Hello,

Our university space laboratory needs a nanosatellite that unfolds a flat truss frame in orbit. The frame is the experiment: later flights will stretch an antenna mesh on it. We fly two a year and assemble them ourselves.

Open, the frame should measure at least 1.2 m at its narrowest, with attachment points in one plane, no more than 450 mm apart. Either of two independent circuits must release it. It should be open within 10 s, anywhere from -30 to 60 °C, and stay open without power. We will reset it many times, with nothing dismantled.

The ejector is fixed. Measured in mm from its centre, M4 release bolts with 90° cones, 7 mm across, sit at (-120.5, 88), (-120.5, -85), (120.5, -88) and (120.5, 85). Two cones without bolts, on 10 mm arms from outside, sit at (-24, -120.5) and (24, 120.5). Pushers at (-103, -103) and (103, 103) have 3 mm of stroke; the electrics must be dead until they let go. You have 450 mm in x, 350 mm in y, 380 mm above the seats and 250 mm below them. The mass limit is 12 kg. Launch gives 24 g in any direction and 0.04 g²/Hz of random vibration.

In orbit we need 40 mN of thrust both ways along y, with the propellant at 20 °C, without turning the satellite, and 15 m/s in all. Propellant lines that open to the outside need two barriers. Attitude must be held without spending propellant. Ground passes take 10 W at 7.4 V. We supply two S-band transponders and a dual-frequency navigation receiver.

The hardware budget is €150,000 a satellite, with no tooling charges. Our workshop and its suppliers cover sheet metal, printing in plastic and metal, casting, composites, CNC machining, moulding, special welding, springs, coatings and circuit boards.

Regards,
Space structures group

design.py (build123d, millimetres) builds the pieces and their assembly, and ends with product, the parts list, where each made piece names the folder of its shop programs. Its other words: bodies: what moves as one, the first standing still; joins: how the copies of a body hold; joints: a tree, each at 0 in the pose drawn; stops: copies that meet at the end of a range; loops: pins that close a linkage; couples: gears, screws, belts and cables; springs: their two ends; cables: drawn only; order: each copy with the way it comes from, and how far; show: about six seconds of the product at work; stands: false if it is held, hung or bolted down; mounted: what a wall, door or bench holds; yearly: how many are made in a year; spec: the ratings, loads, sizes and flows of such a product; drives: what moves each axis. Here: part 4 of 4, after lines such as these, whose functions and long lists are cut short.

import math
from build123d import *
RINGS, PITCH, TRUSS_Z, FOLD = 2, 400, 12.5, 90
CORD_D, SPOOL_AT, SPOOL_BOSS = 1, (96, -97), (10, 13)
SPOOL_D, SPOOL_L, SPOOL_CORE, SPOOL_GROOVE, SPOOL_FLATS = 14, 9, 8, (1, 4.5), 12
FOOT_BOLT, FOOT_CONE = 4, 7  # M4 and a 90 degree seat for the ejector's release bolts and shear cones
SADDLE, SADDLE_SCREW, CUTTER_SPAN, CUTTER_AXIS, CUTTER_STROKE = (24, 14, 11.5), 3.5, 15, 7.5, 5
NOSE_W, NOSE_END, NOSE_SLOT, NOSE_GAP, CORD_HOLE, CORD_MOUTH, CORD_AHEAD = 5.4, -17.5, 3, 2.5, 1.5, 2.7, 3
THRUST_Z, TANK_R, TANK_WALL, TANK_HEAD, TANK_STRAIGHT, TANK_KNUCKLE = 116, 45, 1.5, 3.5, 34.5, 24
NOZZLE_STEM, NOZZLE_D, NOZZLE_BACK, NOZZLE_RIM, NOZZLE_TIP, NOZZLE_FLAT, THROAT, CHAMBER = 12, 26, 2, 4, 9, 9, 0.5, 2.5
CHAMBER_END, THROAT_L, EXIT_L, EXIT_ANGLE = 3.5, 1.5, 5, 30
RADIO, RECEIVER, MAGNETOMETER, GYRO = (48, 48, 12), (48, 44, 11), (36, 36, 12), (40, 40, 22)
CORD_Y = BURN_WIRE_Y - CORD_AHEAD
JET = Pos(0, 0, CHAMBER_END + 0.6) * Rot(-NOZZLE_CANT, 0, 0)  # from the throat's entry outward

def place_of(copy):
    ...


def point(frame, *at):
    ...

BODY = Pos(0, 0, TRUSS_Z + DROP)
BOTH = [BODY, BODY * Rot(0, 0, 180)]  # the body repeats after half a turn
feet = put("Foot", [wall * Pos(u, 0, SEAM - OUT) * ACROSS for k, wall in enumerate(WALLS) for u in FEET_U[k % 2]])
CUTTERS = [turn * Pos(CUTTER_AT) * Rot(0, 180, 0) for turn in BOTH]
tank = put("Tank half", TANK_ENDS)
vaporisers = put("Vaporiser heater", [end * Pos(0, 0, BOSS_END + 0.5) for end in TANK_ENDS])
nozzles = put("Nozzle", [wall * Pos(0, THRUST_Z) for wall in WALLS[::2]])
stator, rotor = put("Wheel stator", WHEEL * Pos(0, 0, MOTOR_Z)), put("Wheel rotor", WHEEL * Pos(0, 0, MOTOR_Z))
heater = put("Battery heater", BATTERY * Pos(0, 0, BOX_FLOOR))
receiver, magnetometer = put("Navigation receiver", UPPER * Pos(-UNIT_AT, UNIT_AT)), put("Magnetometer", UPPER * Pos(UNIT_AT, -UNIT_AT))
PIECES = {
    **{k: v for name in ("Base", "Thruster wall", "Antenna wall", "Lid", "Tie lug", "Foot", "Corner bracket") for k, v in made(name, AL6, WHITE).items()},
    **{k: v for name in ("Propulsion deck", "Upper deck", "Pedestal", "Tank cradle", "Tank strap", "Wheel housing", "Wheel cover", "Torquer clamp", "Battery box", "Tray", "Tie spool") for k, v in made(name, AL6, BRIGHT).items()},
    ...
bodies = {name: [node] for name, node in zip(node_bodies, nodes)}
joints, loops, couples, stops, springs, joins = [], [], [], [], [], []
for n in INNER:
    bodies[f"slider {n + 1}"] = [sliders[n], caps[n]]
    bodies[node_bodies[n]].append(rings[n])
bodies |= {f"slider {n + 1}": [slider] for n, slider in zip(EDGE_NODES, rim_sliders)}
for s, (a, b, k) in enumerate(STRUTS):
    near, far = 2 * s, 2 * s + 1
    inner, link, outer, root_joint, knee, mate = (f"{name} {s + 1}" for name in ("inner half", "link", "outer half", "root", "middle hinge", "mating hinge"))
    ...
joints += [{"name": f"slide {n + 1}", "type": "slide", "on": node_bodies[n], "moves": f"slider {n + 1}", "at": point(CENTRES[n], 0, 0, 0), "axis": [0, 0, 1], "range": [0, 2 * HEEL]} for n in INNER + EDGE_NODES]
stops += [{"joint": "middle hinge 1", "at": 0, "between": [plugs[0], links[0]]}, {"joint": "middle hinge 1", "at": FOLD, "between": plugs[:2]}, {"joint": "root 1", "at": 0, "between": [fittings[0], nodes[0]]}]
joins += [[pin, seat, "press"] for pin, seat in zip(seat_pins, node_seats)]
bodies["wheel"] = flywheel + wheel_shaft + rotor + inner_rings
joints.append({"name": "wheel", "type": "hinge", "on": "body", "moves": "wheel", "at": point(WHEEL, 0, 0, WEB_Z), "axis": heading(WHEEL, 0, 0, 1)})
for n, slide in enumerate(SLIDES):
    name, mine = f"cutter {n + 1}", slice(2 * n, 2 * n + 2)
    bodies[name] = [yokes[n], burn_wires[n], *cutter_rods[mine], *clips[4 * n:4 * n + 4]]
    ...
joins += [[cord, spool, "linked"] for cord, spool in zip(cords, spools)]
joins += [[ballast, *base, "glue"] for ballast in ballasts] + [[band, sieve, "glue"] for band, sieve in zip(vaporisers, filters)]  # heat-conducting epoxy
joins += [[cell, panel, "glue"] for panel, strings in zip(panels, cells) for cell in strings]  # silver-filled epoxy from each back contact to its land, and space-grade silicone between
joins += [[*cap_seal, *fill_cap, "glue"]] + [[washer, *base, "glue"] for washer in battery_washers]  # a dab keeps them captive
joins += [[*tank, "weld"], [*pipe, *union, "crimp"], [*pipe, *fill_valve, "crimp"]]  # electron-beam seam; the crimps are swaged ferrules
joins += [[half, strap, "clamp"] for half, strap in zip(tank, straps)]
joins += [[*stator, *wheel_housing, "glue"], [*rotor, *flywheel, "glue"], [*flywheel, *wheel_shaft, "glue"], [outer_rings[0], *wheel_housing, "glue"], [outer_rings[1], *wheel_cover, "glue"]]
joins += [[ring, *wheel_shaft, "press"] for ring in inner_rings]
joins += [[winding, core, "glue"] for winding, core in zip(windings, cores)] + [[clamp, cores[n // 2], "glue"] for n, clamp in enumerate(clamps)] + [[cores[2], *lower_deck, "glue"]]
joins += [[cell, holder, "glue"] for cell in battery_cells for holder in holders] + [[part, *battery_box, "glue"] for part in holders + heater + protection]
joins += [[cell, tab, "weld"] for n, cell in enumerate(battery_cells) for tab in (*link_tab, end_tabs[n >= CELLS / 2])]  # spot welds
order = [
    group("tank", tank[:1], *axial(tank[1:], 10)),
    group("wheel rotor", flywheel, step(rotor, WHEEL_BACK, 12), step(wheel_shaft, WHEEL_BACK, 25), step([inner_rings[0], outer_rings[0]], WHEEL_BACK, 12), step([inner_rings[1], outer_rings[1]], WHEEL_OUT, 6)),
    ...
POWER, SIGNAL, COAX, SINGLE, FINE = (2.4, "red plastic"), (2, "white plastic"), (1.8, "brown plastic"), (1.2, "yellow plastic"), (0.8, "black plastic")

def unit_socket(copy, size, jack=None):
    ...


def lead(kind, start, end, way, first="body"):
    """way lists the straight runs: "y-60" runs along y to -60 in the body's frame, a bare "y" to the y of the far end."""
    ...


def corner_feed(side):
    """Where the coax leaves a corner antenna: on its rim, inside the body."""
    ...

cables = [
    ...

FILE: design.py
    lead(COAX, corner_feed(1), unit_socket(receiver[0], RECEIVER, 1), "x-88 y88 x y z"),
    *[{"d": CORD_D, "finish": "yellow plastic", "through": [["body", point(turn * Pos(SPOOL_AT) * Rot(0, 0, 45), 0, SPOOL_CORE / 2 + CORD_D, -SPOOL_GROOVE[0] - CORD_D)],
                                                          ["body", point(cutter, 0, CORD_Y, NOSE_GAP - CORD_D / 2)]]} for turn, cutter in zip(BOTH, CUTTERS)],  # the tie's cut ends
]

product = {
    "name": "Nanosatellite with a deployable truss (robot spacecraft)",
    "yearly": 2,
    "pieces": PIECES,
    "bodies": bodies, "joins": joins, "joints": joints, "stops": stops, "loops": loops, "couples": couples, "springs": springs,
    "drives": [{"joint": "wheel", "by": stator + rotor, "rated": 0.003, "peak": 0.006, "speed": 36000}],
    "cables": cables,
    "order": order,
    "show": [{"move": {"middle hinge 1": FOLD, "cutter 1": CUTTER_STROKE, "cutter 2": CUTTER_STROKE}, "seconds": 2.5},
             {"move": {"cutter 1": 0, "cutter 2": 0}, "seconds": 0.5},
             {"move": {"middle hinge 1": 0}, "seconds": 2.5},
             {"move": {"wheel": 720}, "seconds": 0.8, "steady": True}],
    "stands": False, "mounted": feet,  # it flies free; for launch the ejector bolts it down by its feet
    "spec": {"grams": 12000, "volts": 7.4, "watts": 10, "celsius": [-30, 60], "g2_per_hz": 0.04, "hot": {heater[0]: 20, **dict.fromkeys(vaporisers, 70)}, "mates": [[feet[0], f"M{FOOT_BOLT}"]], "loads": [{"in": half, "bar": 26} for half in tank],
             "flows": [{"of": "ammonia", "bar": 26, "in": point(BODY, 0, 0, THRUST_Z), "out": point(place_of(nozzle) * JET, 0, 0, EXIT_L - 1), "bore": THROAT - 0.1} for nozzle in nozzles]},
}
